We keep hearing from labs that do drug studies: somebody spends days pushing blood samples through extraction columns by hand. I want a bench-top solid phase extraction robot that does it alone. It loads samples onto ten standard 6 ml cartridges with Luer outlets, washes them, and splits each into ten fractions in ordinary 12 x 75 mm glass tubes, with ten sample tubes on board too. Samples mustn't contaminate each other. It has to push liquid through a cartridge at 1 bar. Expect methanol, acetonitrile and ethyl acetate, about a litre of waste per run, and spills. The lab provides the syringe pump with two liquid lines, 6 bar air, 230 V mains and extraction over the bench.

I need 400 x 400 mm of travel in plan and 100 mm in height, 300 mm/s, and positions that repeat within 0.2 mm. It should carry 2 kg at the tool and 10 kg of racks, tubes and fittings. Allow 200 W for drives and electronics. Everything that moves, cables included, must stay within 650 mm wide, 1,000 mm deep and 700 mm high. Two people must be able to lift it, so 50 kg at most. A stop has to halt the pump as well, nothing may drop when power fails, and some customers will add a guard with its own interlock.

We'd build about twenty a year, each to order for one lab, so racks and tooling will get changed and our own people will service it. It's a mid-priced instrument: cost counts, but a lost batch of samples counts more. We have the usual small machine shop with printers and an assembly bench, and suppliers for sheet work, castings, extrusion, moulding, forming, finishing and circuit boards.

The designer's answer:

**Ten columns over a hundred tubes**

The job is mostly a sorting problem: ten columns, ten fractions each, and no mixing. I could collect each fraction in a cup and let a needle carry it to its tube, but then every fraction wets the needle. I prefer to let each cartridge drip straight into its own tube. So the cartridges hang in a fixed row, 24.4 mm apart, and under each runs a rack of ten tubes at a 15.4 mm pitch. One table move brings the next fraction under all ten columns.

That settles the layout. A gantry travelling over a fixed table would have to take the cartridges, pump lines and air with it, on two driven legs. A fixed bridge with a moving table needs one drive front to back and leaves the bridge quiet. The price is depth, because the table swings out at both ends. Two more racks hold twenty samples, and a waste tray stands behind the fraction racks.

The heights follow from the tubes. The table top is at 105 mm, the tubes end at 185 and the cartridge tips at 188. Those 3 mm are tight, but short drops splash less. A rack put in the wrong way round rides on a screw head 1.65 mm high and still passes with about 1.3 mm.

The needle must clear the cartridge flanges at 263 mm and still reach nearly to a tube's floor at 111 mm. That is over 150 mm, and Z has 100. A longer Z would lower the whole head among the racks. I put the needle on its own 100 mm air slide: at the bottom of both strokes its tip is at 113.5 mm. The 6 mm cylinder gives 0.6 N/mm² x 28.3 mm² = 17 N upward, and 12.7 N downward on the rod side. A reed switch reports that the needle is up before X and Y may move. Between samples the needle dips into an overflowing well at the left. From that well to the last cartridge it travels 385 mm, so the 400 mm are really used.

**A hundred newtons through the seal**

Liquid goes in through an O-ring pressed on the cartridge's mouth. At 1 bar, over the ring's mean diameter of about 16 mm, it is pushed off with 20 N. I press with about 100 N to keep the ring squeezed. Ethyl acetate swells common fluoroelastomer, so the ring is FFKM, on a probe block of 316 stainless whose nozzle carries the liquid until it is inside the cartridge.

This force chooses the drive. A toothed belt on a 30-tooth pulley moves 60 mm a turn: 0.25 N m gives only 26 N, and 800 encoder counts give steps of 0.075 mm. A ball screw of 6 mm lead gives 0.25 x 2π x 0.9 / 0.006 = 236 N and 0.0075 mm a count. At 300 mm/s it turns at 3,000 rpm, where I count on 0.115 N m from a 42 mm closed-loop stepper, or 108 N. Lifting 2 kg and roughly 0.8 kg of slider and tooling takes 27 N. All three axes share this drive.

With the motor in line, the Y axis would make the robot about 610 mm wide before any plug or hose. I fold the motor back beside the screw with a 1:1 belt. The screw back-drives, so the Z motor has a spring-applied brake of 0.5 N m. It holds through the belt, whose 0.25 N m make about 260 N at the screw.

The guide is a size 15 miniature profile rail with one long carriage, good for 73 N m in roll and 58 N m in pitch. Ten kilograms at the table's right edge make 98 N x 0.19 m = 19 N m. The seal force acts 125 mm ahead of the Y carriage and makes 12.5 N m. Two rails per axis would carry more, but they would have to be aligned, and one is enough here.

The weak link is the cartridge holder's support. The cartridges hang 81 mm ahead of a 50 x 6 mm crossbar, so 100 N twists it with 8 N m. Taken alone, the bar turns about 0.011 rad near its middle and the tips sink 0.9 mm of their 3, which leaves a rack that was put in wrongly only 0.4 mm. Whatever a tube is longer than 75 mm comes off that, so the tubes' tolerance has to be settled before release, or the crossbar made stiffer. The seal must therefore be pressed by limited motor current, not driven to a position at full force.

**Solvent above, mains below**

The electronics sit in the base, under a deck that will get wet. A raised strip covers the table's slot, a kerb stands on each side inside its drip line, and sponge strips seal the deck covers' side edges. The seams in front, in the middle and round the strip's two posts would still let a spill through, so they are filled with butyl sealant before the strip goes on. The covers run over the rear panel and turn down behind it, so liquid drips off outside the base. The plug in the mains inlet would stand under that edge, so the left cover runs on for another 70 mm as a roof over it before it turns down.

The stop button has two contacts, each with a force-guided relay; the relays lie in series in the drive supply. A rear M12 socket puts a guard's contacts in the same loops and carries the pump's enable contact. A latching needle valve would let a stroke that has begun run on to its end after a stop, so this one has a spring: without current it sends the needle up. Encoder logic stays powered and keeps the positions. There are no home switches: an axis runs gently to its buffers, backs off and takes the encoder's index.

The head's cable and tubes hang in a free bow behind the bridge. A drag chain would add weight and a shelf over the work. Clips at both ends take the pull, so no plug or grommet does.

**Made twenty at a time**

The axis channel, base sides, columns and fascia are constant sections in 6063, so I extrude them, then mill and drill the details. Twenty robots use about 25 m of channel a year; one pressing lasts for years, but the dies are a real outlay. Milling the rail groove and both bearing blocks' seats in one holding lines them up without fitting work. Sliders, the head bracket and the cartridge holder are milled 6061. Covers and panels are laser-cut sheet, some of it bent. The belt covers, fascia caps and junction box are printed in PA12, which needs no tool.

The racks are milled acetal at 240 a year. The 2,400 tube holders justify a small mould. The waste tray is formed HDPE. Motors, screws, rails, supply, valve and cylinder are bought.

Each axis is built on its channel at the bench. The ball nut finds its own place with the slider run up to the drive block, and is tightened through holes in that block. Then come base frame, X axis, floor with electronics, panels and deck, table, bridge, Y, Z, and last the tooling and tubes. For service, each motor has one plug, the deck covers can be lifted and tilted under the bridge with their earth leads attached once the table, its saddle and the raised strip are off and the sealant is cut, to be laid afresh afterwards, and the wash tube screws out for cleaning.

**Against the brief**

- Columns and tubes: met, with ten cartridges, 100 fraction and 20 sample places.
- Contamination: missed. There are separate drip paths and a needle wash, but one seal and nozzle serve all the cartridges and can't reach the wash; carry-over to be tested. They need a rinse cup within their own reach, which may cost the second sample rack. Its place clear of the needle's way into the sample tubes, its drain, and how clean it leaves the ring have to be worked out.
- 1 bar: 100 N against 20 N; leakage to be tested, because of the crossbar.
- Solvents and spills: the ring suits all three solvents; the deck's front and middle seams, and those round the raised strip's two posts, have sealant and no sponge strip, so the deck is to be tested with a real spill. The display, function key and lamps on the front are polycarbonate, which acetonitrile and ethyl acetate attack; they need a resistant cover or another material. Nothing is explosion-protected, so the robot depends on the lab's extraction. Should that fail, an airflow switch cuts the robot's mains. It comes with each robot, in one box with a contactor, and is mounted outside the vapour, with a sensing tube to the lab's duct; how much vapour reaches the base has to be measured.
- Waste: met for volume, about 1.5 litres to the brim; slopping as the table stops is to be tested.
- Travel: met, 400 x 400 x 100 mm, but over the cartridge holder Z can use only its upper 35 mm.
- Speed: 300 mm/s at 3,000 rpm; motor torque there to be tested.
- Repeatability of 0.2 mm: to be tested. A count is 0.0075 mm, but a rolled screw may have up to 0.1 mm of backlash.
- Tool load of 2 kg: met for the guide, as its 20 N are a fifth of the seal force, and at low speed, with 236 N against 27; at 300 mm/s it depends on the same torque test.
- Table load of 10 kg: met for the guide, with 19 N m against 73, and for the drive at low speed, where 236 N could even lift the 98 N; at 300 mm/s the motor's torque has to be shown here too. At the very edge the 6 mm plate alone droops between 0.4 and 1.8 mm beyond the saddle, depending on how much of its width works, so heavy things belong near the middle.
- Power: the supply is rated at 200 W on 230 V; the draw with all three axes at full load is to be tested.
- Size: met in height, 595 mm with everything up. Over the whole Y stroke the head's tube loops make the width about 590 mm, and the depth is about 840 mm with the cable at rest; the cable's swing is to be tested against both limits.
- Mass: about 41 kg, estimated and to be weighed, and 53 kg loaded. Four feet rated at 14 kg would carry 56 kg, but only in even shares: with the loaded table run out to either end, the two feet there could exceed their 28 kg. So the feet are 38 mm wide and rated at 30 kg, and any two of them carry 60 kg.
- Stop, guard and pump: provided in hardware; to be tested. The lab's pump must have an input for the enable contact, so each lab has to be asked before its robot is built. The stop doesn't cut the air: the valve's spring sends the needle up, away from a hand below it, but still with up to 17 N. The brake holds Z when power fails, but a broken belt would let it drop, so that need is missed. A constant-force spring a fifth stronger than the loaded tool's 27 N, since such springs vary by about a tenth, must carry it, and the seal's motor current be set to match. Where its drum sits on the head, and how its strip passes the tubes, has to be worked out.
- Cost: not costed; the extrusion dies are the first thing to check.

**Still to be drawn**

The model below doesn't have these yet.

- No robot ships without them: Z spring, seal rinse, airflow switch with its contactor, solvent-resistant cover or material for the front's display, function key and lamps.

design.py (build123d, millimetres) builds the pieces and their assembly, and ends with product, the parts list, where each made piece names the folder of its shop programs. Its other words: bodies: what moves as one, the first standing still; joins: how the copies of a body hold; joints: a tree, each at 0 in the pose drawn; stops: copies that meet at the end of a range; couples: gears, screws, belts and cables; cables: drawn only; order: each copy with the way it comes from, and how far; show: about six seconds of the product at work; yearly: how many are made in a year; spec: the ratings, loads, sizes and flows of such a product; drives: what moves each axis; tools: tool points with their payload. Part 1 of 5:

FILE: design.py
"""On a gate-type tabletop platform of 400 x 400 x 100 travel."""

import functools
import math
from collections import namedtuple

from build123d import *


# ---------------------------------------------------------------- screws and holes
UNF = 6.35  # 1/4-28, the thread of laboratory fittings; all others are ISO metric coarse
PITCH = {2.5: 0.45, 3: 0.5, 4: 0.7, 5: 0.8, 6: 1, UNF: 0.907, 12: 1.75}
TAP_DRILL = {2.5: 2.05, 3: 2.5, 4: 3.3, 5: 4.2, 6: 5, UNF: 5.5, 12: 10.2}
CLEARANCE = {2.5: 2.9, 3: 3.4, 4: 4.5, 5: 5.5, 6: 6.6}
COUNTERBORE = {2.5: 5, 3: 6, 4: 8, 5: 9.5}
SINK = 2.24  # head of an ISO 10642 screw, in diameters
POINT = 0.182  # height of a 140 degree drill point, in diameters
INSERT_D, INSERT_L = 4, 5  # M3 heat-set inserts in printed pieces
LEAD_IN = 0.5  # chamfer at the mouth of every seat
DOWEL_D, DOWEL_L, DOWEL_FIT, DOWEL_IN, DOWEL_ROOM = 4, 12, 0.02, 9, 3.5  # a dowel is pressed into one piece and slips into the next
REAM_STOCK, REAM_RUN_OUT = 0.2, 0.6  # a reamed hole is drilled so much smaller, and a blind one so much deeper
CAP, BUTTON, FLUSH, GRUB = "ISO4762", "ISO7380", "ISO10642", "ISO4026"
SCREWS = {
    "Rail screw": (FLUSH, 4, 10), "Carriage screw": (CAP, 3, 25), "Nut screw": (BUTTON, 3, 12), "Block screw": (CAP, 4, 8), "Plate screw": (CAP, 3, 10),
    "Motor screw": (CAP, 3, 8), "Pulley screw": (GRUB, 3, 5), "Housing screw": (FLUSH, 4, 16), "Lid screw": (BUTTON, 4, 10), "Belt cover screw": (CAP, 3, 16),
    "End cover screw": (FLUSH, 3, 10), "Strip screw": (BUTTON, 3, 6), "Channel screw": (CAP, 4, 10), "Pad screw": (CAP, 4, 10),
    "Post screw": (CAP, 3, 12), "X cover screw": (BUTTON, 3, 8), "Member screw": (FLUSH, 5, 16), "Floor screw": (BUTTON, 4, 10),
    "Foot screw": (BUTTON, 5, 12), "Rear screw": (BUTTON, 4, 12), "Fascia cap screw": (FLUSH, 3, 12), "Fascia screw": (FLUSH, 3, 10),
    "Deck screw": (FLUSH, 3, 8), "Front screw": (BUTTON, 3, 5), "Port screw": (BUTTON, 3, 6), "Supply screw": (BUTTON, 4, 6),
    "Board screw": (BUTTON, 3, 6), "Fan screw": (BUTTON, 4, 25), "Inlet screw": (BUTTON, 3, 10), "Table screw": (FLUSH, 5, 16), "Rack pin": (BUTTON, 3, 5),
    "Peg screw": (BUTTON, 3, 25), "Nest screw": (FLUSH, 3, 16), "Angle screw": (BUTTON, 5, 10), "Upright screw": (BUTTON, 5, 12),
    "Side plate screw": (BUTTON, 5, 16), "Riser screw": (BUTTON, 5, 20), "Column screw": (FLUSH, 5, 20), "Beam screw": (CAP, 4, 10),
    "Crossbar screw": (BUTTON, 4, 20), "Standoff screw": (BUTTON, 5, 20), "Holder screw": (CAP, 3, 20), "Valve screw": (BUTTON, 6, 20),
    "Box screw": (BUTTON, 4, 8), "Box lid screw": (BUTTON, 3, 8), "Terminal screw": (BUTTON, 3, 10), "Clip screw": (BUTTON, 4, 8),
    "Wash plate screw": (BUTTON, 4, 8), "Wash cup screw": (FLUSH, 3, 12), "Tool screw": (BUTTON, 4, 14), "Flush tool screw": (FLUSH, 4, 14),
    "Guide screw": (CAP, 2.5, 20), "Cradle screw": (BUTTON, 3, 12), "Cradle set screw": (GRUB, 3, 10), "Probe block screw": (BUTTON, 3, 30),
    "Carriage stop": (BUTTON, 3, 6), "Bond screw": (BUTTON, 4, 20), "Bracket screw": (BUTTON, 4, 8), "Bundle clip screw": (BUTTON, 5, 8),
}
WASHER_T, PLAIN_WASHERS = 0.5, {4: (9, 4.3, 0.8), 5: (10, 5.3, 1)}  # serrated ones; ISO 7089: outside, bore, thick
Clip = namedtuple("Clip", "bore wall wide screw")  # nylon P-clips
CLIPS = {"Line clip": Clip(5, 1.4, 10, 4), "Hose clip": Clip(6, 1.4, 10, 4), "Cable clip": Clip(10, 1.4, 10, 4), "Bundle clip": Clip(13, 1.4, 12, 5)}
CLIP_REACH, CLIP_THREAD = 8, 6  # from a clip's bore to its screw; the depth of a blind thread for it

# ---------------------------------------------------------------- one axis: u along it from the drive end, v across, w up from its back
STROKE, Z_STROKE, OVERRUN = 400, 100, 2.5
CHANNEL_W, CHANNEL_H, CHANNEL_WALL = 57, 50, 9
CHANNEL_FLOOR = 7
CHANNEL_IN = CHANNEL_W - 2 * CHANNEL_WALL
SLOT_MOUTH, SLOT_IN, SLOT_LIP, SLOT_DEEP, SLOT_W = 4.3, 7.3, 1.8, 5.8, 32  # T-slot for ISO 4032 M4 nuts
MOUNT_V, MOUNT_SINK = 13, 4.2  # screws through the channel's floor
KEY_FROM, WALL_HOLE_W = 12, 16  # a floor dowel from its screw; the height of the screws and dowels in one wall
STRIP_W, STRIP_T, STRIP_HOLE, STRIP_RECESS = 21, 2, 10.5, 21.4
BLOCK_L, BLOCK_PLAY = 15, 0.05
BLOCK_SEAT, BLOCK_SEAT_L, BLOCK_SEAT_R = 0.3, 22, 6.5  # each block's seat is milled so far into floor and walls, in line with the rail's groove
BLOCK_W = CHANNEL_IN + 2 * (BLOCK_SEAT - BLOCK_PLAY)
BLOCK_HOLES = (14, 13)  # v, and w from the ball screw
BUFFER_D, BUFFER_GRIP, BUFFER_IN, BUFFER_OUT, BUFFER_V = 6, 0.6, 4, 4, 14.5
RAIL_W, RAIL_H, RAIL_WAIST, RAIL_PITCH, RAIL_THREAD, RAIL_EDGE = 15, 10, 12.6, 40, 7.5, 6  # miniature profile rail 15, tapped from below
RAIL_SEAT, RAIL_FROM = 3.5, 16.5  # the groove's floor, and the rail's ends from the channel's
RAIL_PLAY = 0.3  # rail and carriage are each pushed against one flank of their groove as they are screwed down; the other flank stands so far off
CARRIAGE_W, CARRIAGE_H, CARRIAGE_GAP, CARRIAGE_L, CARRIAGE_BLOCK_L = 32, 16, 4, 58.8, 43.4  # its long carriage: 73 N m in roll, 58 N m in pitch
CARRIAGE_PITCH, CARRIAGE_THREAD, CARRIAGE_U, CARRIAGE_SCREW_W = 25, 4, 8.5, 41  # its screws pass behind the nut
CARRIAGE_TOP = RAIL_SEAT + CARRIAGE_H
CARRIAGE_STOP = (26, 14)  # u, v: a screw head in the floor keeps the carriage on its rail while the drive end is open
SLIDER_L, SLIDER_TAIL, SLIDER_W, SLIDER_TOP, SLIDER_LIP = 54, 10, 37, 46.5, 2
SLIDER_RELIEF, SLIDER_WAY = (12, 3), 12  # under the nut, and round the ball screw
PAD_IN, PAD_TOP, PAD_PITCH, PAD_THREAD, PAD_DOWEL_U = 11.2, 54, 30, 11, 6
SCREW_D, LEAD, SCREW_W = 10, 6, 31  # ball screw
NUT_D, NUT_L, NUT_FLANGE, NUT_FLANGE_T, NUT_CIRCLE, NUT_HOLE_ANGLE = 22, 26, 36, 6, 29, 30
NUT_BORE, NUT_DEEP, NUT_ACCESS = NUT_D + 0.4, 20.5, 4.5  # the nut finds its place as the slider is run to the drive end, and is screwed tight through the block there
BEARING_BORE, BEARING_D, BEARING_B = 6, 19, 6  # two 726 back to back at the drive end; one 626 floats at the other
SEAT_DEEP, SEAT_SHOULDER, FLOAT = 11, 16, 1  # the bearing pair stands out of its seat and pilots the motor plate
SHIM_BORE, SHIM_T = 13, 0.3  # picked so that the plate clamps the outer rings; the lock nut clamps the inner ones, and their grinding sets the preload
PAIR_OUT = 2 * BEARING_B - SEAT_DEEP
PILOT_OUT = PAIR_OUT + SHIM_T
LOCK_NUT_H = 3  # ISO 4035 M6 x 0.75
SHAFT_D, SHAFT_FLAT, SHAFT_END = 5, 2, 19.5
MOTOR_PLATE_T, MOTOR_REACH, DRIVE_SINK = 6, 58, 2
MOTOR_SIDE, MOTOR_L, MOTOR_PITCH, MOTOR_PILOT = 42.3, 48, 31, 22  # NEMA 17
BRAKE_L, ENCODER_D, ENCODER_L = 24, 30, 12
MOTOR_SOCKET, MOTOR_PLUG, MOTOR_PLUG_IN = (15.5, 9, 8), (13.4, 6.4, 11), 6  # on the encoder's back; the plug passes the hole for its cable's grommet
BELT_PITCH, BELT_W, PULLEY_TEETH, CENTRES = 2, 6, 30, 60  # GT2, 1 to 1
TAKE_UP = 1  # the motor slides so far each way to tension its belt
PULLEY_AT, PULLEY_FLANGE, PULLEY_RIM, PULLEY_FACE, PULLEY_HUB, PULLEY_HUB_L = 6.4, 23, 0.7, 6.6, 14, 5.2
X_MOTOR_ANGLE = 12  # the X motor lies beside its channel, this far below the screw
BELT_COVER_T, BELT_COVER_WALL, BELT_COVER_BEVEL, BELT_COVER_SINK, KNOB_HOLE = 16, 1.8, 3, 5, 6
BELT_COVER_HOLE = (23, 8)  # v, w
HOUSING_WALL, HOUSING_PORT, Y_HOUSING_L, Z_HOUSING_L, LID_T = 2, 23, 75, 100, 2
ENTRY_D = 16  # a motor's cable enters the back of its housing, in line with the socket
END_COVER_T = 3
HOME = BLOCK_L + BUFFER_OUT + OVERRUN + NUT_FLANGE_T + SLIDER_L / 2  # the pads' middle at the drive end of the stroke
FAR = BLOCK_L + BUFFER_OUT + OVERRUN + SLIDER_TAIL + SLIDER_L / 2  # and from the other end
LONG, SHORT = HOME + STROKE + FAR, HOME + Z_STROKE + FAR

# ---------------------------------------------------------------- base
BASE_W, BASE_D, DECK_Z, SKIRT_Z = 510, 538.5, 85, 4.5
SIDE_TOP, DECK_T, DECK_GAP, DECK_SLOT = 85, 3, 0.2, 20
SIDE_WALL, SIDE_FLANGE, SIDE_FOOT, LEDGE, SIDE_BOSS = 6, 5, 47, 12, 9
FOOT_D, FOOT_H, FOOT_SEAT, FLOOR_T = 38, 10, 3, 3
FLANGE_Z = FOOT_H + FLOOR_T
MEMBER_L, MEMBER_W, MEMBER_H, MEMBER_YS = 476, 40, 14, (50, 355, 425)
MEMBER_SCREW_X, MEMBER_SCREW_PITCH, FLOOR_SCREW_X, FLOOR_SCREW_YS, FOOT_YS = 222, 20, 228, (140, 270, 380, 470), (85, 515)
DECK_SCREW_Y = 51
DECK_SCREW_X = BASE_W / 2 - SIDE_TOP - LEDGE / 2
FASCIA_SCREW_X = DECK_SCREW_X - 1.5
DECK_SEAL, DECK_SEAL_GROOVE = (3, 2.5), (3.2, 1.7)  # a sponge strip in each ledge keeps spills out of the base
REAR_T = 2
PLUG_ROOF = 70  # the left deck cover runs on so much further, as a roof over the mains plug
DRIP_R, DRIP_H = 4, 16  # each deck cover runs on over the rear panel and is bent down behind it, so that a spill drips off outside
KERB, KERB_X = (5, 3), 24.5  # wide, high: bonded on each deck cover beside the slot, inside the X cover's drip line
FASCIA_TOP, FASCIA_SLOPE, FASCIA_ANGLE, FASCIA_CAP_T = 16, 37, 27, 12.5
FASCIA_BEAD = (1.8, 0.4)  # wide, high: along both edges of the slope
FASCIA_WALL, TONGUE, TONGUE_T, TONGUE_X = 3, 14, 5, (32, 235)
FASCIA_LIP = (2, 2.5)  # thick, deep: backs the front panel's top edge
FASCIA_L = BASE_W - 2 * FASCIA_CAP_T
NOSE_Y = -FASCIA_TOP - FASCIA_SLOPE * math.sin(math.radians(FASCIA_ANGLE))
NOSE_Z = DECK_Z - FASCIA_SLOPE * math.cos(math.radians(FASCIA_ANGLE))
CAP_FRONT_Y = -24
TAB_L, TAB_Z, TAB_SCREW_ZS = 16, (38, 66), (44, 60)  # each fascia cap has a tab inside the base's side
FRONT_Y, FRONT_T = -22, 1.5
FRONT_FLANGE_Y, FRONT_SCREW_XS = 16, (-180, 0, 180)
STOP_AT, STOP_HOLE = (-219.5, -19), 16.25  # on the fascia: x, and up its slope from the top edge
PROGRAM_AT, FUNCTION_AT, DISPLAY_AT = (-184.5, -13), (-149, -13), (-90.5, -13)
SWITCH_CUT, DISPLAY_CUT, CUT_R = (15, 14), (28, 14), 1.6
PORT_X, PORT_Z, PORT_WINDOW, PORT_BLOCK, PORT_DEEP, PORT_R = 184, 31, (100, 30), (116, 36, 11), 8, 3.5
PORT_SCREW = (54, -3)
DSUB_AT, DSUB_SCREWS, DSUB_CUT = (21, -1), 47, (42.5, 13)  # on the port block; 25-pin D shell to IEC 60807, mounted from the front
USB_AT, USB_CUT, TOGGLE_AT, LAMPS_AT, LAMP_PITCH = (-23, 3), (13, 12), (-42, -8.5), (-44, 4.5), 5.2
RELEASE_AT, BUSH_HOLE = (-10.6, 6), 6.2  # the button that opens the Z brake; its hole, and the toggle's
LAMP_PLACES = ((0, 0), (1, 0), (0, -1), (1, -1), (2, 0))
X_DRIVE_Y = LONG + 0.5
X_COVER_W, X_COVER_T, X_COVER_Z, X_COVER_HOLE = 60, 2, 96, (4.5, 10)
POST_SINK = 6
POST_HOLE = (24.7, 4, 1.2, 3)  # in each post's outer face: v, w, across, deep

# ---------------------------------------------------------------- electrics in the base, all
SUPPLY, SUPPLY_XY, SUPPLY_HOLES = (115, 215, 30), (-95, 185), (50, 150)  # under the middle of a deck cover, clear of its seams
STANDOFF_D, STANDOFF_L, BOARD_T, BOARD_EDGE = 4.2, 8, 1.6, 4
BOARD_Z = FOOT_H + STANDOFF_L
CONTROLLER, CONTROLLER_XY = (96, 160), (88, 180)
DRIVER, DRIVER_XYS = (56, 70), [(174, 115 + 74 * k) for k in range(3)]
IO_BOARD, IO_XY = (104, 84), (150, 493)
SOCKET_PITCH = 2.5  # JST XH; each socket: its ways, and x, y of its middle on the board
CONTROLLER_SOCKETS = {"J2": (10, 31, -40), "J3": (10, 31, -3), "J4": (10, 31, 34), "J5": (6, 28, 72), "J6": (2, -41, 14), "J7": (5, -39, 2), "J8": (3, -40, 26),
                      "J9": (5, -38, -58), "J10": (4, -26, -72), "J11": (8, -3, -72), "J12": (6, 24, -72), "J13": (8, 31, -57), "J14": (9, -32, -42), "J15": (7, 5.25, 73), "J16": (2, 41, -21)}
POWER_PITCH, POWER_HOLE, POWER_XY = 3.96, 1.7, (-22, 72)  # JST VH: the controller's J1
DRIVER_SOCKETS = {"J1": (10, 0, -29), "J2": (4, -13, 29), "J3": (9, 7, 29)}
IO_SOCKETS = {"J1": (6, -30, -36)}
IO_PLUG_CUT, IO_PLUG_Z, IO_HEADER_Y = (60, 11), 24.5, 39  # 40-pin box header
INLET_XZ, INLET_CUT, INLET_SCREWS = (-128, 42), (47.5, 27.5), 40  # IEC 60320 C14 with switch and fuse; like the fan, it lies under the left deck cover's roof
FAN_XZ, FAN_SIDE, FAN_T, FAN_PITCH = (-68, 47), 60, 15, 50
GUARD_XZ, GUARD_HOLE = (150, 52), 16.2  # M12 socket to IEC 61076-2-101, for a guard or an outside stop, and the pump's enable contact
Z_CABLE_D, Y_CABLE_D, VALVE_CABLE_D, ENCODER_CABLE_D = 10, 9, 4.5, 3.5
REAR_ENTRY_XZS = ((-224, 50), (221, 50), (-206, 64))  # Z cable, Y cable, valve cable
VENTS, VENT, VENT_PITCH, VENT_XY = 14, (30, 5), 12, (-170, 185)  # they also drain what may drip from the ledge
DRAIN_YS = range(80, 501, 70)  # slots like the vents, under the X channel
EARTH_XY, PANEL_EARTH_XZ, STUD_D = (-190, 490), (-178, 56), 4
DECK_EARTH_XY, DECK_LEAD_XY = (145, 200), (170, 317)  # on each side: the deck cover's stud, and the floor's stud for its lead
BOND_X, BOND_POST_D, MAINS_X = -70, 7.1, -135  # each cross member is earthed by a screw into a post in the floor, and the two rear ones take a clip each for the mains cable

# ---------------------------------------------------------------- table
SLIDER_Y = 308
SADDLE_W, SADDLE_T, SADDLE_PAD, TABLE_SCREW_PITCH = 84, 6.5, 11, 40
KERB_WAY = (KERB[0] + 2, 2.6)  # wide, deep: under the saddle
TABLE_X, TABLE_Y, TABLE_Z, TABLE_T = (-170, 190), (170, 427), 105, 6
LANE_PITCH, LANES, LANES_X, SAMPLE_LANES, SAMPLES_X = 24.4, 10, 60.5, 2, -136.5
RACK_W, RACK_L, RACK_H, RACK_Y, RACK_NOSE = 17.6, 160, 44, 275, (3, 4, 11)
RACK_PLACES, PLACE_PITCH, RACK_LIP = 10, 15.4, (1, 3)
SLEEVE_POCKET, SLEEVE_DEEP, TUBE_POCKET, TUBE_DEEP, RACK_SLOT = 14.75, 20, 12.5, 39, 6.4
RACK_SOCKET = (6, 2)  # under each rack, for the low screw head that keeps it from sliding
RACK_KEY = 73  # the socket lies so far behind the middle: a rack that misses it is lifted by no more than the head, and its tubes still pass under the cartridges
SLEEVE_L, SLEEVE_BORE, SLEEVE_WALL, SLEEVE_EARS, SLEEVE_FLANGE_T, DRAFT = 47, 12.3, 0.9, 18, 1, 0.55
TUBE_D, TUBE_L, TUBE_WALL = 12, 75, 0.6
PEG_D, PEG_H, PEG_ROWS, PEG_ROW_PITCH, PEG_Y = 6.4, 20, 3, 64, 277
TRAY_X, TRAY_Y, TRAY_TOP, TRAY_BOTTOM_L, TRAY_H, TRAY_STEP = 46, 431, (294, 134), 258, 46, 23
TRAY_WALL, TRAY_R, TRAY_DRAFT = 1.8, 5, 4
NEST_T, NEST_FLOOR, NEST_RIM, NEST_FRONT_Y, NEST_ARM = 12, 3, 12, 355.5, 14
NEST_SCREW_YS = (380, 417)

# ---------------------------------------------------------------- bridge
BRIDGE_W, BEAM_Y, COLUMN_TOP, BEAM_PLATE_T = 530, 400, 308, 8
COLUMN_W, COLUMN_D, COLUMN_LOW, LEG_T, LEG_LOW = 45, 50, 167.5, 10, 131.5
COLUMN_WALLS, COLUMN_SCREW_IN = (6, 12), 7  # inner, and front and rear
COLUMN_SLOT_X, NUT_ENTRY = 243.5, (9.4, 10, 2.2)
COLUMN_DOWEL_X = 232  # sets the crossbar's height
RISER_W, RISER_D, RISER_Y, RISER_SLOT, RISER_FLUTE = 25, 42, 429, (6.4, 14, 2.2, 8), (8, 1.2)
SIDE_PLATE_W, SIDE_PLATE_Z = 60, (40, 131)
SIDE_PLATE_SCREW, RISER_SCREW_ZS, LEG_SCREW_ZS = (18, 55), (97, 121), (141, 158)
ANGLE_SIDE, ANGLE_T, ANGLE_R, ANGLE_L, ANGLE_SCREW = 25, 5, 3.5, 44, (15.5, 9)  # stock angle with a rounded root and toes
BEAM_Z = COLUMN_TOP + BEAM_PLATE_T + CHANNEL_W / 2
Y_DRIVE_X = 247.5
BEAM_SCREW_XS, BEAM_SCREW_SINK, BEAM_DOWEL_X = (-180, -60, 60, 180), 5, 200
STIFFENER_X, STIFFENER_D, STIFFENER_H, STIFFENER_WALL, STIFFENER_R = (-265, 156), 22, 55, 6, 0.5  # stock tube
CROSSBAR_H, CROSSBAR_T, CROSSBAR_Z, CROSSBAR_PITCH = 50, 6, 239, 16
APRON_L, APRON_T, APRON_Z = 436, 5, (189, 262)
STANDOFF_BAR_D, STANDOFF_LANES, STANDOFF_ZS, STANDOFF_THREADS = 16, 4, (222, 253), (13, 10)
PROBE_Y = 316  # the line of cartridges, seal, needle and wash well
HOLDER_L, HOLDER_T, HOLDER_H, HOLDER_TOP, HOLDER_BORE, KEY_HOLE, THUMB_Z = 267, 16, 50, 262, 16, 5, 234.5
HOLDER_SINK = 4
CARTRIDGE_D, CARTRIDGE_BORE, CARTRIDGE_L, CARTRIDGE_TIP, CARTRIDGE_FLANGE = 15.4, 13.2, 65, 9, (21, 18, 1.2)
HOLDER_GAP = 0.4  # between the halves as they touch the cartridges; the thumb screws draw it shut, and squeeze each barrel by as much
HOLDER_GROOVE = (CARTRIDGE_D - HOLDER_GAP) / 2
HOLDER_FACE_Y = PROBE_Y + HOLDER_GAP / 2  # of the rear half
STANDOFF_BAR_L = BEAM_Y - CROSSBAR_T - HOLDER_FACE_Y - HOLDER_T
VALVE_XZ, VALVE, VALVE_FROM = (-209, 242), (48, 18, 40), -8
UNION, UNION_XZS, AIR_UNION_TILT = (12, 12, 28), ((-8, 231), (28, 245), (120, 236)), 25  # the pump's two lines and the compressed air are plugged in here
LINE_Z, LINE_CLIP_XS, HOSE_Z, HOSE_CLIP_XS = 238, (95, -70, -150), 204, (40, -20)  # lines and hose are clipped along the apron's back
COLUMN_CLIP_X, COLUMN_LINE_ZS, COLUMN_HOSE_XZ = 228, {-1: 255, 1: 290}, (245, 245)  # and to the columns' backs
LINE_D, AIR_HOSE_D, AIR_TUBE_D = 2.5, 6, 3.2
BOX, BOX_XZ, BOX_WALL, BOX_SCREW_PITCH = (60, 100, 30), (-160, 333), 3, 36
BOX_BOSS, TERMINAL_DOWN = 10, 5
BOX_ENTRY_XS, BOX_ENTRY_Y, BOX_SIDE_ENTRY = (17, -1), -34, (27, 12)  # glands under the beam for the coil's and the valve's cables, and one in the side for the needle switch's lead
Gland = namedtuple("Gland", "thread pitch across high cable")
GLANDS, GLAND_THREAD, GLAND_PLAY = {"Box gland": Gland(8, 1, 11, 13, VALVE_CABLE_D), "Lead gland": Gland(6, 0.75, 8, 11, 2)}, 7.5, 0.4
FIN_X, FIN_T, FIN_FOOT, FIN_L, FIN_Z = -215, 3, 30, 72, (317, 358)  # the bracket from which the Z cable's bow starts
FIN_GRIP, FIN_RISE, FIN_SCREW_X, FIN_SCREW_ZS = (503, 341), 25, -237, (327, 348)  # y, z and slope of the cable in its first clip
GRIP_PITCH = 28  # at each end of the bow one clip grips the cable, and a second the cable with its tubes
WASH_X, WASH_D, WASH_H, WASH_BORE, WASH_TUBE_D, WASH_WELL = -215, 53, 138, 41, 14, 8
WASH_DEEP, WASH_SUMP, WASH_TUBE_L, WASH_WELL_DEEP, WASH_SCREW_PITCH = 85, (26, 12), 121, 90, 28
WASH_THREAD, WASH_SPIGOT_L, WASH_TAPPED, WASH_RELIEF = 12, 27, 30, (9.4, 3.15)  # the tube screws out for cleaning
WASH_SLOT = (2, 3)  # for a screwdriver, across the tube's top
SUMP_Z = WASH_H - WASH_DEEP - WASH_SUMP[1]
WASH_PLATE, WASH_PLATE_Y, WASH_PLATE_SCREWS = (76, 78, 3), 313, ((-188.5, 290), (-232, 344))

# ---------------------------------------------------------------- head and tooling
SEAL_OFFSET, NEEDLE_OFFSET = 12.5, -14  # from the head's middle
SEAL_X = LANES_X - (LANES - 1) / 2 * LANE_PITCH
HEAD_X = SEAL_X - SEAL_OFFSET
NEEDLE_X = HEAD_X + NEEDLE_OFFSET
BRACKET_H, BRACKET_T, BRACKET_PITCH, BRACKET_SINK = 60, 10, 45, 7
Z_DRIVE_Z, Z_SLIDER_Z = 512, 422
Z_FLOOR_Y = BEAM_Y + CHANNEL_H - PAD_TOP - BRACKET_T
ARM_T, ARM_W, ARM_L, ARM_R, ARM_FROM, ARM_RISE = 3, 40, 72, 5, 33, 10  # the Z housing's lid runs on as an arm that takes the cable's pull
ARM_GRIP, ARM_TURN = (-3, 30), 15  # where and how the first clip stands on it
HOUSING_CLIP_US = (32, 46)  # below the housing's top: a clip for the air tubes on its left, and one for the liquid lines on its back
TOOL_W, TOOL_T, TOOL_Z = 63.5, 6, (270, 447.5)
TOOL_Y = Z_FLOOR_Y - PAD_TOP - TOOL_T  # the tool plate's face
PAD_BORE, PAD_T, PAD_SQUEEZE = 10.46, 5.33, 0.6  # O-ring AS568-309 of perfluoroelastomer, 70 Shore A, which no common solvent swells; pressed on the cartridge with about 100 N
SPIGOT_D, SPIGOT_LIP, SPIGOT_LIP_AT = 10.8, (12, 1.2), 4.4  # the ring is stretched over a neck and kept by a lip, which covers most of the cartridge's mouth
NOZZLE_D, SPIGOT_L, PASSAGE = 4, 8, 2  # the liquid runs in steel until it is inside the cartridge
PROBE_BLOCK, PROBE_SCREW = (25, 24, 26), (8, 11)
PROBE_Z = HOLDER_TOP + CARTRIDGE_FLANGE[2] + PAD_T - PAD_SQUEEZE
PORT_THREAD, PORT_FLOOR = 8, 10  # 1/4-28 flat-bottom port
NEEDLE_STROKE = 100
BAR_W, BAR_T, BAR_Z, BAR_Y, BAR_FOOT, BAR_SHELF, BAR_PLAY = 10, 2, (378, 551), 321, 10, 22, 0.2
GUIDE_W, GUIDE_Z, GUIDE_CAP_T, GUIDE_SCREW_X, GUIDE_SCREW_ZS = 22, (393, 430), 8.5, 8, (400.5, 413.5, 426)
TUBE_WAY, TUBE_WAY_STRAIGHT, TUBE_WAY_R = (3, 7), 12, 80  # channel in the guide's cap; it curves, and leads the needle's line past the bar's shelf
MOUNT_T, MOUNT_Z, MOUNT_SHELF = 1.5, 434, (26, 14)
MOUNT_Y = BAR_Y - GUIDE_CAP_T - MOUNT_T
CYLINDER_Y, CYLINDER_D, CYLINDER_L, CYLINDER_HEAD, CYLINDER_NOSE, ROD_D = 304.5, 8, 159, (10, 14), (6, 8), 3
CYLINDER_PORTS = (4, 143)  # below its shoulder
REED, REED_BAND = (4, 2.3, 20), (9, 2.5)  # on a band under the cylinder's head; behind the barrel it senses the piston when the needle is up
CRADLE, CRADLE_Z, CRADLE_BACK, CRADLE_SET_Z, CRADLE_SCREW_Z = (22, 27, 14), 297, 2.5, 307.5, 301
CRADLE_GAP = BAR_W + 3 * BAR_PLAY
NEEDLE_D, NEEDLE_L = 1.6, 100

UP, DOWN, RIGHT, LEFT, REAR, FRONT = (Vector(v) for v in ((0, 0, 1), (0, 0, -1), (1, 0, 0), (-1, 0, 0), (0, 1, 0), (0, -1, 0)))
LOW, HIGH = (Align.CENTER, Align.CENTER, Align.MIN), (Align.CENTER, Align.CENTER, Align.MAX)
SIDES = (-1, 1)


# ================================================================ places
def frame(origin, x, z):
    return Plane(origin, x_dir=x, z_dir=z).location


def on(way, points):
    """Places on a face that looks along way; a screw there has its head on that side."""
    return [frame(p, REAR if abs(way.X) > 0.5 else RIGHT, way) for p in points]


def deeper(places, depth):
    return [at * Pos(0, 0, -depth) for at in places]


def facing(places):
    """The same places on the face that lies against theirs."""
    return [at * Rot(180, 0, 0) for at in places]


def own(origin, places):
    """Places in the coordinates of the piece that stands at origin."""
    return [origin.inverse() * at for at in places]


def within(origins, places):
    return [origin * at for origin in origins for at in places]


def both(places):
    return [at for side in SIDES for at in places(side)]


def row(middle, pitch, count):
    return [middle + (k - (count - 1) / 2) * pitch for k in range(count)]


def clip_screws(name, places):
    """A clip stands under its loop, with the cable along y and its screw toward x."""
    return within(places, [Pos(CLIP_REACH + CLIPS[name].bore / 2, 0, 0)])


def corners(width, height, x=0, y=0):
    return [(x + i * width / 2, y + j * height / 2) for i in SIDES for j in SIDES]


Slide = namedtuple("Slide", "name at length slider motor")
FOLDED = (0, SCREW_W - CENTRES)
BESIDE = (CENTRES * math.cos(math.radians(X_MOTOR_ANGLE)), SCREW_W - CENTRES * math.sin(math.radians(X_MOTOR_ANGLE)))
X = Slide("x", frame((0, X_DRIVE_Y, DECK_Z - DECK_T - CHANNEL_H), FRONT, UP), LONG, X_DRIVE_Y - SLIDER_Y, BESIDE)
Y = Slide("y", frame((Y_DRIVE_X, BEAM_Y + CHANNEL_H, BEAM_Z), LEFT, FRONT), LONG, Y_DRIVE_X - HEAD_X, FOLDED)
Z = Slide("z", frame((HEAD_X, Z_FLOOR_Y, Z_DRIVE_Z), DOWN, FRONT), SHORT, Z_DRIVE_Z - Z_SLIDER_Z, FOLDED)
AXES = (X, Y, Z)


def ends(length):
    """The two ends of a channel, each with x pointing inward."""
    return [Location(), Pos(length, 0, 0) * Rot(0, 0, 180)]


def along_belt(motor, way, points):
    """Places on the motor plate that look along way, with x along the belt."""
    return [frame(point, (0, motor[0], motor[1] - SCREW_W), way) for point in points]


def spindle(axis, motor=False):
    """The ball screw's or the motor's axis at the drive end, looking outward."""
    return axis.at * along_belt(axis.motor, LEFT, [(0, *axis.motor) if motor else (0, 0, SCREW_W)])[0]


def motor_place(motor):
    return frame((0, *motor), REAR, LEFT)


def motor_screws(motor):
    return along_belt(motor, LEFT, [(-MOTOR_PLATE_T, v, w) for v, w in corners(MOTOR_PITCH, MOTOR_PITCH, *motor)])


def bearing_places(axis):
    return [spindle(axis) * Pos(0, 0, z) for z in (-SEAT_DEEP, BEARING_B - SEAT_DEEP, SEAT_DEEP - FLOAT - BEARING_B - axis.length)]


def lock_nut_places(axis):
    return [spindle(axis) * Pos(0, 0, z) for z in (PAIR_OUT, SEAT_DEEP - FLOAT - BEARING_B - LOCK_NUT_H - axis.length)]


def strip_screws(length):
    return within(ends(length), on(UP, [(STRIP_HOLE, 0, CHANNEL_H)]))


def mount_screws(us):
    return on(UP, [(u, side * MOUNT_V, CHANNEL_FLOOR) for u in us for side in SIDES])


def rail_screws(length):
    return on(DOWN, [(u, 0, 0) for u in row(length / 2, RAIL_PITCH, int((length - 2 * (RAIL_FROM + RAIL_EDGE)) // RAIL_PITCH) + 1)])


def lid_screws(thickness):
    return on(RIGHT, [(thickness, v, w) for v, w in HOUSING_PORTS])


def entry(brake):
    return on(DOWN, [(MOTOR_L + brake + ENCODER_L + MOTOR_SOCKET[1] / 2, 0, FOLDED[1] - CHANNEL_W / 2)])


SLIDERS = [axis.at * Pos(axis.slider, 0, 0) for axis in AXES]
CARRIAGE_AT = Pos(CARRIAGE_U, 0, RAIL_SEAT)
CARRIAGE_STOP_AT = Pos(*CARRIAGE_STOP, CHANNEL_FLOOR)
CARRIAGE_SCREWS = on(UP, [(u, v, PAD_TOP) for u, v in corners(CARRIAGE_PITCH, CARRIAGE_PITCH, CARRIAGE_U)])
NUT_AT = frame((-SLIDER_L / 2, 0, SCREW_W), REAR, LEFT)
NUT_SCREWS = [Rot(0, 0, turn + side * NUT_HOLE_ANGLE) * Pos(NUT_CIRCLE / 2, 0, NUT_FLANGE_T) for turn in (0, 180) for side in SIDES]
PAD_SCREWS = on(UP, [(u, v, PAD_TOP) for u, v in corners(PAD_PITCH, PAD_PITCH)])
PAD_DOWELS = on(UP, [(PAD_DOWEL_U, side * PAD_PITCH / 2, PAD_TOP) for side in SIDES])
BLOCK_SCREWS = [at for side in SIDES for at in on(REAR * side, [(BLOCK_L / 2, side * CHANNEL_W / 2, SLOT_W)])]
BLOCK_FACE_HOLES = on(LEFT, [(0, v, w) for v, w in corners(2 * BLOCK_HOLES[0], 2 * BLOCK_HOLES[1], 0, SCREW_W)])
PLATE_SCREWS = deeper(BLOCK_FACE_HOLES, -MOTOR_PLATE_T)
END_COVER_SCREWS = deeper(BLOCK_FACE_HOLES[::3], -END_COVER_T)
BUFFER_AT = on(RIGHT, [(BLOCK_L, side * BUFFER_V, SCREW_W) for side in SIDES])
MOTOR_PLUG_AT = frame((0, 0, -ENCODER_L - MOTOR_SOCKET[1] / 2), REAR, RIGHT)
HOUSING_PORTS = corners(2 * HOUSING_PORT, 2 * HOUSING_PORT, *FOLDED)[::3]
HOUSING_SCREWS = on(LEFT, [(-MOTOR_PLATE_T, v, w) for v, w in HOUSING_PORTS])
LIDS = [Y.at * Pos(Y_HOUSING_L, 0, 0), Z.at * Pos(Z_HOUSING_L, 0, 0)]
BELT_COVER_SCREWS = on(LEFT, [(-MOTOR_PLATE_T - BELT_COVER_T, side * BELT_COVER_HOLE[0], BELT_COVER_HOLE[1]) for side in SIDES])
LONG_MOUNTS = [X_DRIVE_Y - y for y in MEMBER_YS]
SHORT_MOUNTS = row(Z_DRIVE_Z - BEAM_Z, BRACKET_PITCH, 2)
LONG_KEYS = on(DOWN, [(u - KEY_FROM, MOUNT_V, 0) for u in LONG_MOUNTS[::2]])
SHORT_KEYS = on(DOWN, [(Z_DRIVE_Z - BEAM_Z, side * MOUNT_V, 0) for side in SIDES])
WALL_SCREWS, WALL_KEYS = (on(REAR, [(Y_DRIVE_X - x, CHANNEL_W / 2, WALL_HOLE_W) for x in xs]) for xs in (BEAM_SCREW_XS, (-BEAM_DOWEL_X, BEAM_DOWEL_X)))
X_MOUNTS = within([X.at], mount_screws(LONG_MOUNTS))
Y_MOUNTS = within([Y.at], mount_screws(LONG_MOUNTS[:2]))
Z_MOUNTS = within([Z.at], mount_screws(SHORT_MOUNTS))

# base
SIDE_AT = {side: Pos(side * BASE_W / 2, 0, 0) for side in SIDES}
MEMBERS = [Pos(0, y, FLANGE_Z + SIDE_FLANGE) for y in MEMBER_YS]
MEMBER_DOWEL = on(UP, [(MOUNT_V, KEY_FROM, MEMBER_H)])
MEMBER_BOND, MEMBER_CLIP = [Pos(BOND_X, 0, MEMBER_H)], [frame((MAINS_X, 0, MEMBER_H), LEFT, UP)]
BOND_POSTS, MAINS_CLIPS = [Pos(BOND_X, y, FOOT_H) for y in MEMBER_YS], within(MEMBERS[1:], MEMBER_CLIP)
SLOT_YS = (X_DRIVE_Y - LONG + BLOCK_L + DECK_GAP, X_DRIVE_Y - BLOCK_L - DECK_GAP)  # from post to post
KERBS = [Pos(side * KERB_X, 0, DECK_Z) for side in SIDES]
DECK_SEALS = [Pos(side * (BASE_W / 2 - SIDE_TOP - DECK_SEAL_GROOVE[0] / 2), BASE_D / 2, DECK_Z - DECK_T - DECK_SEAL_GROOVE[1]) for side in SIDES]
FLOOR_AT, DECK_AT, REAR_AT = Pos(0, 0, FOOT_H), Pos(0, 0, DECK_Z - DECK_T), frame((0, BASE_D + REAR_T, 0), RIGHT, FRONT)
PORT_ZS = (FLANGE_Z + SIDE_FLANGE + SIDE_BOSS / 2, DECK_Z - SIDE_FLANGE - SIDE_BOSS / 2)
PORT_IN = SIDE_WALL + SIDE_BOSS / 2 - 1
FASCIA_EDGE = frame((0, -FASCIA_TOP, DECK_Z), RIGHT, (0, -math.cos(math.radians(FASCIA_ANGLE)), math.sin(math.radians(FASCIA_ANGLE))))
FASCIA_FACE = FASCIA_EDGE * Pos(0, 0, -FASCIA_BEAD[1])
PORT_AT = frame((PORT_X, FRONT_Y + FRONT_T, PORT_Z), RIGHT, FRONT)
PORT_FACE = PORT_AT * Pos(0, 0, -PORT_DEEP)
PORT_SCREWS = [PORT_AT * Pos(side * PORT_SCREW[0], PORT_SCREW[1], FRONT_T) for side in SIDES]
JACK_SCREWS = [Pos(DSUB_AT[0] + side * DSUB_SCREWS / 2, DSUB_AT[1]) for side in SIDES]
LAMPS = [Pos(LAMPS_AT[0] + i * LAMP_PITCH, LAMPS_AT[1] + j * LAMP_PITCH) for i, j in LAMP_PLACES]
FRONT_SCREWS = on(DOWN, [(x, FRONT_FLANGE_Y / 2, FOOT_H - FRONT_T) for x in FRONT_SCREW_XS])
POSTS = [X.at * end * Pos(0, 0, CHANNEL_H) for end in ends(LONG)]
POST_H = X_COVER_Z - X_COVER_T - (DECK_Z - DECK_T)
POST_SCREW = on(UP, [(STRIP_HOLE, 0, POST_H)])
X_COVER_SCREWS = on(UP, [(X_COVER_HOLE[0], side * X_COVER_HOLE[1], POST_H + X_COVER_T) for side in SIDES])
POST_HOLES = on(LEFT, [(0, side * POST_HOLE[0], POST_HOLE[1]) for side in SIDES])
X_COVER_AT = POSTS[0] * Pos(0, 0, POST_H)
SUPPLY_AT = Pos(*SUPPLY_XY, FLANGE_Z)
SUPPLY_SCREWS = on(DOWN, [(x, y, FOOT_H) for x, y in corners(*SUPPLY_HOLES, *SUPPLY_XY)])
BOARDS = [(CONTROLLER, CONTROLLER_XY, CONTROLLER_SOCKETS), *[(DRIVER, xy, DRIVER_SOCKETS) for xy in DRIVER_XYS], (IO_BOARD, IO_XY, IO_SOCKETS)]
BOARD_HOLES = [xy for (w, d), at, _ in BOARDS for xy in corners(w - 2 * BOARD_EDGE, d - 2 * BOARD_EDGE, *at)]
SOCKETS = [(board, ref, ways, Pos(at[0] + x, at[1] + y, BOARD_Z + BOARD_T)) for board, (_, at, table) in enumerate(BOARDS) for ref, (ways, x, y) in table.items()]
POWER_AT = Pos(*CONTROLLER_XY, BOARD_Z + BOARD_T) * Pos(POWER_XY)
INLET_AT = on(REAR, [(INLET_XZ[0], BASE_D + REAR_T, INLET_XZ[1])])[0]
INLET_HOLES = [Pos(0, side * INLET_SCREWS / 2) for side in SIDES]
FAN_AT = on(FRONT, [(FAN_XZ[0], BASE_D, FAN_XZ[1])])[0]
FAN_HOLES = [Pos(xy) for xy in corners(FAN_PITCH, FAN_PITCH)]
FAN_SCREWS = on(REAR, [(x, BASE_D + REAR_T, z) for x, z in corners(FAN_PITCH, FAN_PITCH, *FAN_XZ)])
REAR_ENTRIES = on(REAR, [(x, BASE_D + REAR_T, z) for x, z in REAR_ENTRY_XZS])
GUARD_AT = on(REAR, [(GUARD_XZ[0], BASE_D + REAR_T, GUARD_XZ[1])])[0]
KNOB_AT = on(REAR, [(0, BASE_D + REAR_T, X.at.position.Z + SCREW_W)])[0]
FLOOR_STUD = Pos(*EARTH_XY, FOOT_H)
PANEL_STUD = frame((PANEL_EARTH_XZ[0], BASE_D + REAR_T, PANEL_EARTH_XZ[1]), DOWN, FRONT)
DECK_STUDS = {side: frame((side * DECK_EARTH_XY[0], DECK_EARTH_XY[1], DECK_Z), FRONT, DOWN) for side in SIDES}
DECK_LEAD_STUDS = {side: frame((side * DECK_LEAD_XY[0], DECK_LEAD_XY[1], FOOT_H), RIGHT * side, UP) for side in SIDES}


def member_screws(side, ys=MEMBER_YS):
    return on(DOWN, [(side * MEMBER_SCREW_X, y, FLANGE_Z) for middle in ys for y in row(middle, MEMBER_SCREW_PITCH, 2)])


def floor_screws(side):
    return on(DOWN, [(side * FLOOR_SCREW_X, y, FOOT_H) for y in FLOOR_SCREW_YS])


def feet(side):
    return on(DOWN, [(side * FLOOR_SCREW_X, y, FOOT_H) for y in FOOT_YS])


def rear_screws(side):
    return on(REAR, [(side * (BASE_W / 2 - PORT_IN), BASE_D + REAR_T, z) for z in PORT_ZS])


def tab_screws(side):
    return on(RIGHT * side, [(side * BASE_W / 2, TAB_L / 2, z) for z in TAB_SCREW_ZS])


def fascia_screws(side):
    return on(UP, [(side * FASCIA_SCREW_X, TONGUE / 2, DECK_Z - DECK_T)])


def deck_screws(side):
    return on(UP, [(side * DECK_SCREW_X, y, DECK_Z) for y in (DECK_SCREW_Y, BASE_D / 2, BASE_D - DECK_SCREW_Y)])


# table
SADDLE_AT = SLIDERS[0] * Pos(0, 0, PAD_TOP)
SADDLE_H = TABLE_Z - TABLE_T - SADDLE_AT.position.Z
TABLE_AT = Pos(0, SLIDER_Y, TABLE_Z - TABLE_T)
TABLE_SCREWS = on(UP, [(x, y, TABLE_Z) for x, y in corners(SADDLE_W - SADDLE_PAD, TABLE_SCREW_PITCH, 0, SLIDER_Y)])
DOWELS = on(UP, [(side * (SADDLE_W - SADDLE_PAD) / 2, SLIDER_Y, TABLE_Z) for side in SIDES])
LANE_XS = row(LANES_X, LANE_PITCH, LANES)
RACKS = [Pos(x, RACK_Y, TABLE_Z) for x in row(SAMPLES_X, LANE_PITCH, SAMPLE_LANES) + LANE_XS]
RACK_PINS = on(UP, [rack.position + REAR * RACK_KEY for rack in RACKS])
RACK_HOLES = on(UP, [(0, y, RACK_H) for y in row(0, PLACE_PITCH, RACK_PLACES)])
PEGS = on(UP, [(x, y, TABLE_Z) for y in row(PEG_Y, PEG_ROW_PITCH, PEG_ROWS) for x in row(SAMPLES_X, LANE_PITCH, SAMPLE_LANES + 1) + row(LANES_X, LANE_PITCH, LANES + 1)])
PEGS += on(UP, [(x, NEST_FRONT_Y + PEG_D / 2, TABLE_Z) for x in row(SAMPLES_X, LANE_PITCH, SAMPLE_LANES)])  # end the sample lanes, as the nest ends the others
NEST_AT = Pos(TRAY_X, TRAY_Y, TABLE_Z)
NEST_POCKET = (TRAY_BOTTOM_L + 3, TRAY_TOP[1] - 3)
NEST_SCREWS = on(UP, [(TRAY_X + side * (NEST_POCKET[0] + NEST_RIM) / 2, y, TABLE_Z + NEST_T) for side in SIDES for y in NEST_SCREW_YS])

# bridge
RISER_X = BASE_W / 2 - RISER_W / 2
RISER_AT = {side: Pos(side * RISER_X, RISER_Y, DECK_Z) * Rot(0, 0, 90 - 90 * side) for side in SIDES}
ANGLE_AT = {side: RISER_AT[side] * Pos(-RISER_W / 2, 0, 0) * Rot(0, 0, 180) for side in SIDES}
SIDE_PLATE_AT = {side: RISER_AT[side] * Pos(RISER_W / 2, 0, 0) for side in SIDES}
COLUMN_AT = {side: Pos(side * (BRIDGE_W - COLUMN_W) / 2, BEAM_Y + COLUMN_D / 2, COLUMN_TOP) for side in SIDES}
BEAM_PLATE_AT = Pos(0, BEAM_Y + COLUMN_D / 2, COLUMN_TOP)
BEAM_SCREWS = on(DOWN, [(x, BEAM_Y + CHANNEL_H - WALL_HOLE_W, COLUMN_TOP) for x in BEAM_SCREW_XS])
BEAM_DOWELS = on(UP, [key.position for key in within([Y.at], WALL_KEYS)])
COLUMN_DOWELS = {side: on(FRONT, [(side * COLUMN_DOWEL_X, BEAM_Y, CROSSBAR_Z)]) for side in SIDES}
STIFFENER_AT = Pos(STIFFENER_X[0], BEAM_Y + CHANNEL_H + STIFFENER_D / 2, BEAM_Z)
STIFFENER_REAR = BEAM_Y + CHANNEL_H + STIFFENER_D
CROSSBAR_AT = frame((0, BEAM_Y, CROSSBAR_Z), RIGHT, FRONT)
APRON_AT = frame((0, BEAM_Y + APRON_T, APRON_Z[0]), RIGHT, FRONT)
STANDOFF_XS = row(LANES_X, STANDOFF_LANES * LANE_PITCH, 3)
STANDOFF_SCREWS = on(REAR, [(x, BEAM_Y + APRON_T, z) for x in STANDOFF_XS for z in STANDOFF_ZS])

HOLDER_AT = {side: frame((LANES_X, PROBE_Y + side * HOLDER_GAP / 2, HOLDER_TOP - HOLDER_H / 2), RIGHT, FRONT) for side in SIDES}
HOLDER_SCREWS = on(FRONT, [(x, HOLDER_FACE_Y, z) for x in STANDOFF_XS for z in STANDOFF_ZS])
THUMB_SCREWS = on(FRONT, [(x, HOLDER_FACE_Y - HOLDER_GAP - HOLDER_T, THUMB_Z) for x in STANDOFF_XS])
CARTRIDGES = [Pos(x, PROBE_Y, HOLDER_TOP) for x in LANE_XS]
VALVE_SCREW = on(FRONT, [(VALVE_XZ[0], BEAM_Y - CROSSBAR_T, VALVE_XZ[1])])
VALVE_AT = Pos(VALVE_XZ[0], BEAM_Y + APRON_T, VALVE_XZ[1])
APRON_BACK, COLUMN_BACK = BEAM_Y + APRON_T, BEAM_Y + COLUMN_D
UNIONS = [frame((x, APRON_BACK, z), UP, REAR) * Rot(0, 0, -tilt) for (x, z), tilt in zip(UNION_XZS, (0, 0, AIR_UNION_TILT))]
APRON_LINE_CLIPS, APRON_HOSE_CLIPS = ([frame((x, APRON_BACK, z), UP, REAR) for x in xs] for xs, z in ((LINE_CLIP_XS, LINE_Z), (HOSE_CLIP_XS, HOSE_Z)))
COLUMN_LINE_CLIPS = {side: frame((side * COLUMN_CLIP_X, COLUMN_BACK, COLUMN_LINE_ZS[side]), tab, REAR) for side, tab in zip(SIDES, (LEFT, DOWN))}
COLUMN_HOSE_CLIP = frame((COLUMN_HOSE_XZ[0], COLUMN_BACK, COLUMN_HOSE_XZ[1]), DOWN, REAR)
BOX_AT = frame((BOX_XZ[0], STIFFENER_REAR, BOX_XZ[1]), LEFT, REAR)
BOX_SCREWS = on(REAR, [(x, STIFFENER_REAR + BOX_WALL, BEAM_Z) for x in row(BOX_XZ[0], BOX_SCREW_PITCH, 2)])
BOX_LID_SCREWS = [Pos(*xy, BOX[2] + BOX_WALL) for xy in corners(BOX[0] - BOX_BOSS, BOX[1] - BOX_BOSS)]
BOX_ENTRIES = on(DOWN, [(x, BOX_ENTRY_Y, 0) for x in BOX_ENTRY_XS])
BOX_SIDE = on(RIGHT, [(BOX[0] / 2, *BOX_SIDE_ENTRY)])
TERMINAL_AT = Pos(0, -TERMINAL_DOWN, BOX_BOSS)
FIN_AT = Pos(FIN_X, STIFFENER_REAR, FIN_Z[0])
FIN_SCREWS = on(REAR, [(FIN_SCREW_X, STIFFENER_REAR + FIN_T, z) for z in FIN_SCREW_ZS])
FIN_CLIPS = [frame((FIN_X, *FIN_GRIP), DOWN, LEFT) * Rot(0, 0, -FIN_RISE) * Pos(0, -along, 0) for along in (0, GRIP_PITCH)]
WASH_PLATE_AT = Pos(WASH_X, WASH_PLATE_Y, DECK_Z)
WASH_AT = Pos(WASH_X, PROBE_Y, DECK_Z + WASH_PLATE[2])
WASH_SCREWS = on(UP, [(x, y, DECK_Z + WASH_PLATE[2]) for x, y in WASH_PLATE_SCREWS])
WASH_CUP_SCREWS = on(DOWN, [(x, PROBE_Y, DECK_Z) for x in row(WASH_X, WASH_SCREW_PITCH, 2)])
DRAIN_AT = on(REAR, [(0, WASH_D / 2, SUMP_Z + 3.5)])


def angle_screws(side):
    return within([ANGLE_AT[side]], on(UP, [(ANGLE_SCREW[0], k * ANGLE_SCREW[1], ANGLE_T) for k in SIDES]))


def upright_screws(side):
    return within([ANGLE_AT[side]], on(RIGHT, [(ANGLE_T, k * ANGLE_SCREW[1], ANGLE_SCREW[0]) for k in SIDES]))


def side_plate_screws(side):
    return on(RIGHT * side, [(side * BRIDGE_W / 2, RISER_Y + k * SIDE_PLATE_SCREW[0], SIDE_PLATE_SCREW[1]) for k in SIDES])


def riser_screws(side, zs=RISER_SCREW_ZS + LEG_SCREW_ZS):
    return on(RIGHT * side, [(side * BRIDGE_W / 2, RISER_Y, z) for z in zs])


def column_screws(side):
    return within([COLUMN_AT[side]], on(UP, [(*xy, BEAM_PLATE_T) for xy in corners(COLUMN_W - 2 * COLUMN_SCREW_IN, COLUMN_D - 2 * COLUMN_SCREW_IN)]))


def crossbar_screws(side):
    return on(FRONT, [(side * COLUMN_SLOT_X, BEAM_Y - CROSSBAR_T, z) for z in row(CROSSBAR_Z, CROSSBAR_PITCH, 3)])


# head and tooling; plate-mounted pieces have x to the right, y up and z toward the front
BRACKET_AT = frame((HEAD_X, Z_FLOOR_Y + BRACKET_T, BEAM_Z), RIGHT, FRONT)
BRACKET_SCREWS = deeper(within([SLIDERS[1]], PAD_SCREWS), -BRACKET_T)
BRACKET_DOWELS = on(FRONT, [key.position for key in within([Z.at], SHORT_KEYS)])
Z_LID_AT = Pos(HEAD_X, Z_FLOOR_Y - FOLDED[1], Z_DRIVE_Z - Z_HOUSING_L)
ARM_BEND = Axis((0, ARM_FROM, ARM_T), RIGHT)
ARM_FACE = Pos(ARM_BEND.position) * Rot(ARM_RISE, 0, 0) * Pos(0, 0, -ARM_T)
ARM_CLIPS = [Z_LID_AT * ARM_FACE * Pos(ARM_GRIP) * Rot(0, 0, ARM_TURN) * Pos(0, along, 0) for along in (0, GRIP_PITCH)]
HOUSING_HOSE_CLIP = Z.at * frame((HOUSING_CLIP_US[0], -CHANNEL_W / 2, HOUSING_PORTS[0][1]), RIGHT, FRONT)  # both screws go into the rear left corner's boss
HOUSING_LINE_CLIP = Z.at * frame((HOUSING_CLIP_US[1], CLIP_REACH + CLIPS["Line clip"].bore / 2 - HOUSING_PORT, FOLDED[1] - CHANNEL_W / 2), FRONT, DOWN)
TOOL_AT = frame((HEAD_X, TOOL_Y + TOOL_T, Z_SLIDER_Z), RIGHT, FRONT)
FLUSH_TOOL_SCREWS, TOOL_SCREWS = (on(FRONT, [(HEAD_X + side * PAD_PITCH / 2, TOOL_Y, z) for z in row(Z_SLIDER_Z, PAD_PITCH, 2)]) for side in SIDES)
PROBE_AT = Pos(SEAL_X, PROBE_Y, PROBE_Z)
PROBE_SCREWS = on(FRONT, [(SEAL_X + side * PROBE_SCREW[0], TOOL_Y - PROBE_BLOCK[1], PROBE_Z + PROBE_SCREW[1]) for side in SIDES])
GUIDE_H = GUIDE_Z[1] - GUIDE_Z[0]
GUIDE_AT = frame((NEEDLE_X, TOOL_Y, GUIDE_Z[0] + GUIDE_H / 2), RIGHT, FRONT)
GUIDE_CAP_AT = GUIDE_AT * Pos(0, 0, TOOL_Y - BAR_Y)
GUIDE_SCREWS = on(FRONT, [(NEEDLE_X + side * GUIDE_SCREW_X, MOUNT_Y, z) for side in SIDES for z in GUIDE_SCREW_ZS])
MOUNT_AT = Pos(NEEDLE_X, MOUNT_Y, MOUNT_Z)
CYLINDER_AT = Pos(NEEDLE_X, CYLINDER_Y, MOUNT_Z)
BAR_AT = Pos(NEEDLE_X, BAR_Y, BAR_Z[0])
CRADLE_AT = frame((NEEDLE_X, TOOL_Y, CRADLE_Z + CRADLE[2] / 2), RIGHT, FRONT)
CRADLE_SCREWS = on(REAR, [(NEEDLE_X + side * GUIDE_SCREW_X, TOOL_Y + TOOL_T, CRADLE_SCREW_Z) for side in SIDES])
CRADLE_SET_SCREWS = [at for side in SIDES for at in on(RIGHT * side, [(NEEDLE_X + side * CRADLE[0] / 2, CYLINDER_Y, CRADLE_SET_Z)])]


# ================================================================ hole features
Drilling = namedtuple("Drilling", "kind at d depth through")
HOLE_TABLE = []  # every hole as it is cut; the machine programs work from this table


def cut(kind, places, d, depth, through):
    HOLE_TABLE.extend(Drilling(kind, at, d, depth, through) for at in places)
    with Locations(*places):
        Cylinder(d / 2, depth, align=HIGH, mode=Mode.SUBTRACT)


def drill_point(places, d, depth):
    with Locations(*deeper(places, depth)):
        Cone(0, d / 2, POINT * d, align=HIGH, mode=Mode.SUBTRACT)


def drilled(places, d, depth, through=True):
    cut("drill", places, d, depth, through)
    if not through:
        drill_point(places, d, depth)


def clear(places, size, depth):
    """Clearance holes for screws of that size."""
    drilled(places, CLEARANCE[size], depth)


def flat_bottomed(places, d, depth):
    cut("flat", places, d, depth, False)


def counterbored(places, size, depth, sink):
    clear(places, size, depth)
    flat_bottomed(places, COUNTERBORE[size], sink)


def chamfered(places, d, mouth):
    HOLE_TABLE.extend(Drilling("sink", at, mouth, (mouth - d) / 2, False) for at in places)
    with Locations(*places):
        Cone(d / 2, mouth / 2, (mouth - d) / 2, align=HIGH, mode=Mode.SUBTRACT)


def countersunk(places, size, depth):
    clear(places, size, depth)
    chamfered(places, CLEARANCE[size], SINK * size)


def tapped(places, size, depth, through=False):
    """A thread to that depth; a blind one is drilled two pitches further."""
    cut("tap", places, size, depth, through)
    if not through:
        with Locations(*places):
            Cylinder(TAP_DRILL[size] / 2, depth + 2 * PITCH[size], align=HIGH, mode=Mode.SUBTRACT)
        drill_point(places, TAP_DRILL[size], depth + 2 * PITCH[size])


def reamed(places, d, depth, through=True):
    cut("ream", places, d, depth, through)
    if not through:
        with Locations(*places):
            Cylinder((round(d) - REAM_STOCK) / 2, depth + REAM_RUN_OUT, align=HIGH, mode=Mode.SUBTRACT)
        drill_point(places, round(d) - REAM_STOCK, depth + REAM_RUN_OUT)


def dowelled(places, depth=DOWEL_IN, through=False):
    """Holes that dowels are pressed into."""
    reamed(places, DOWEL_D - DOWEL_FIT, depth, through)


def located(places, depth=DOWEL_ROOM, through=False):
    """Holes that slip over dowels."""
    reamed(places, DOWEL_D + DOWEL_FIT, depth, through)


def seat(places, d, depth, through=False):
    """A bored H7 seat with its lead-in."""
    cut("seat", places, d, depth, through)
    chamfered(places, d, d + 2 * LEAD_IN)


def slotted(places, width, depth, through=True):
    """Slots that let a motor slide along its belt, or take a second dowel whatever its distance."""
    HOLE_TABLE.extend(Drilling("slot", at, width, depth, through) for at in places)
    with BuildSketch(*[Plane(at) for at in places]) as slots:
        SlotCenterToCenter(2 * TAKE_UP, width)
    extrude(slots.sketch, amount=-depth, mode=Mode.SUBTRACT)


def span(x, y, z, mode=Mode.ADD):
    """A box between two values along each axis."""
    with Locations((sum(x) / 2, sum(y) / 2, sum(z) / 2)):
        return Box(abs(x[1] - x[0]), abs(y[1] - y[0]), abs(z[1] - z[0]), mode=mode)


def about(size):
    return (-size / 2, size / 2)


def guide_groove(width):
    """The flanks of a groove for a rail or carriage: the datum that it lies against, and the free one."""
    return (-width / 2, width / 2 + RAIL_PLAY)
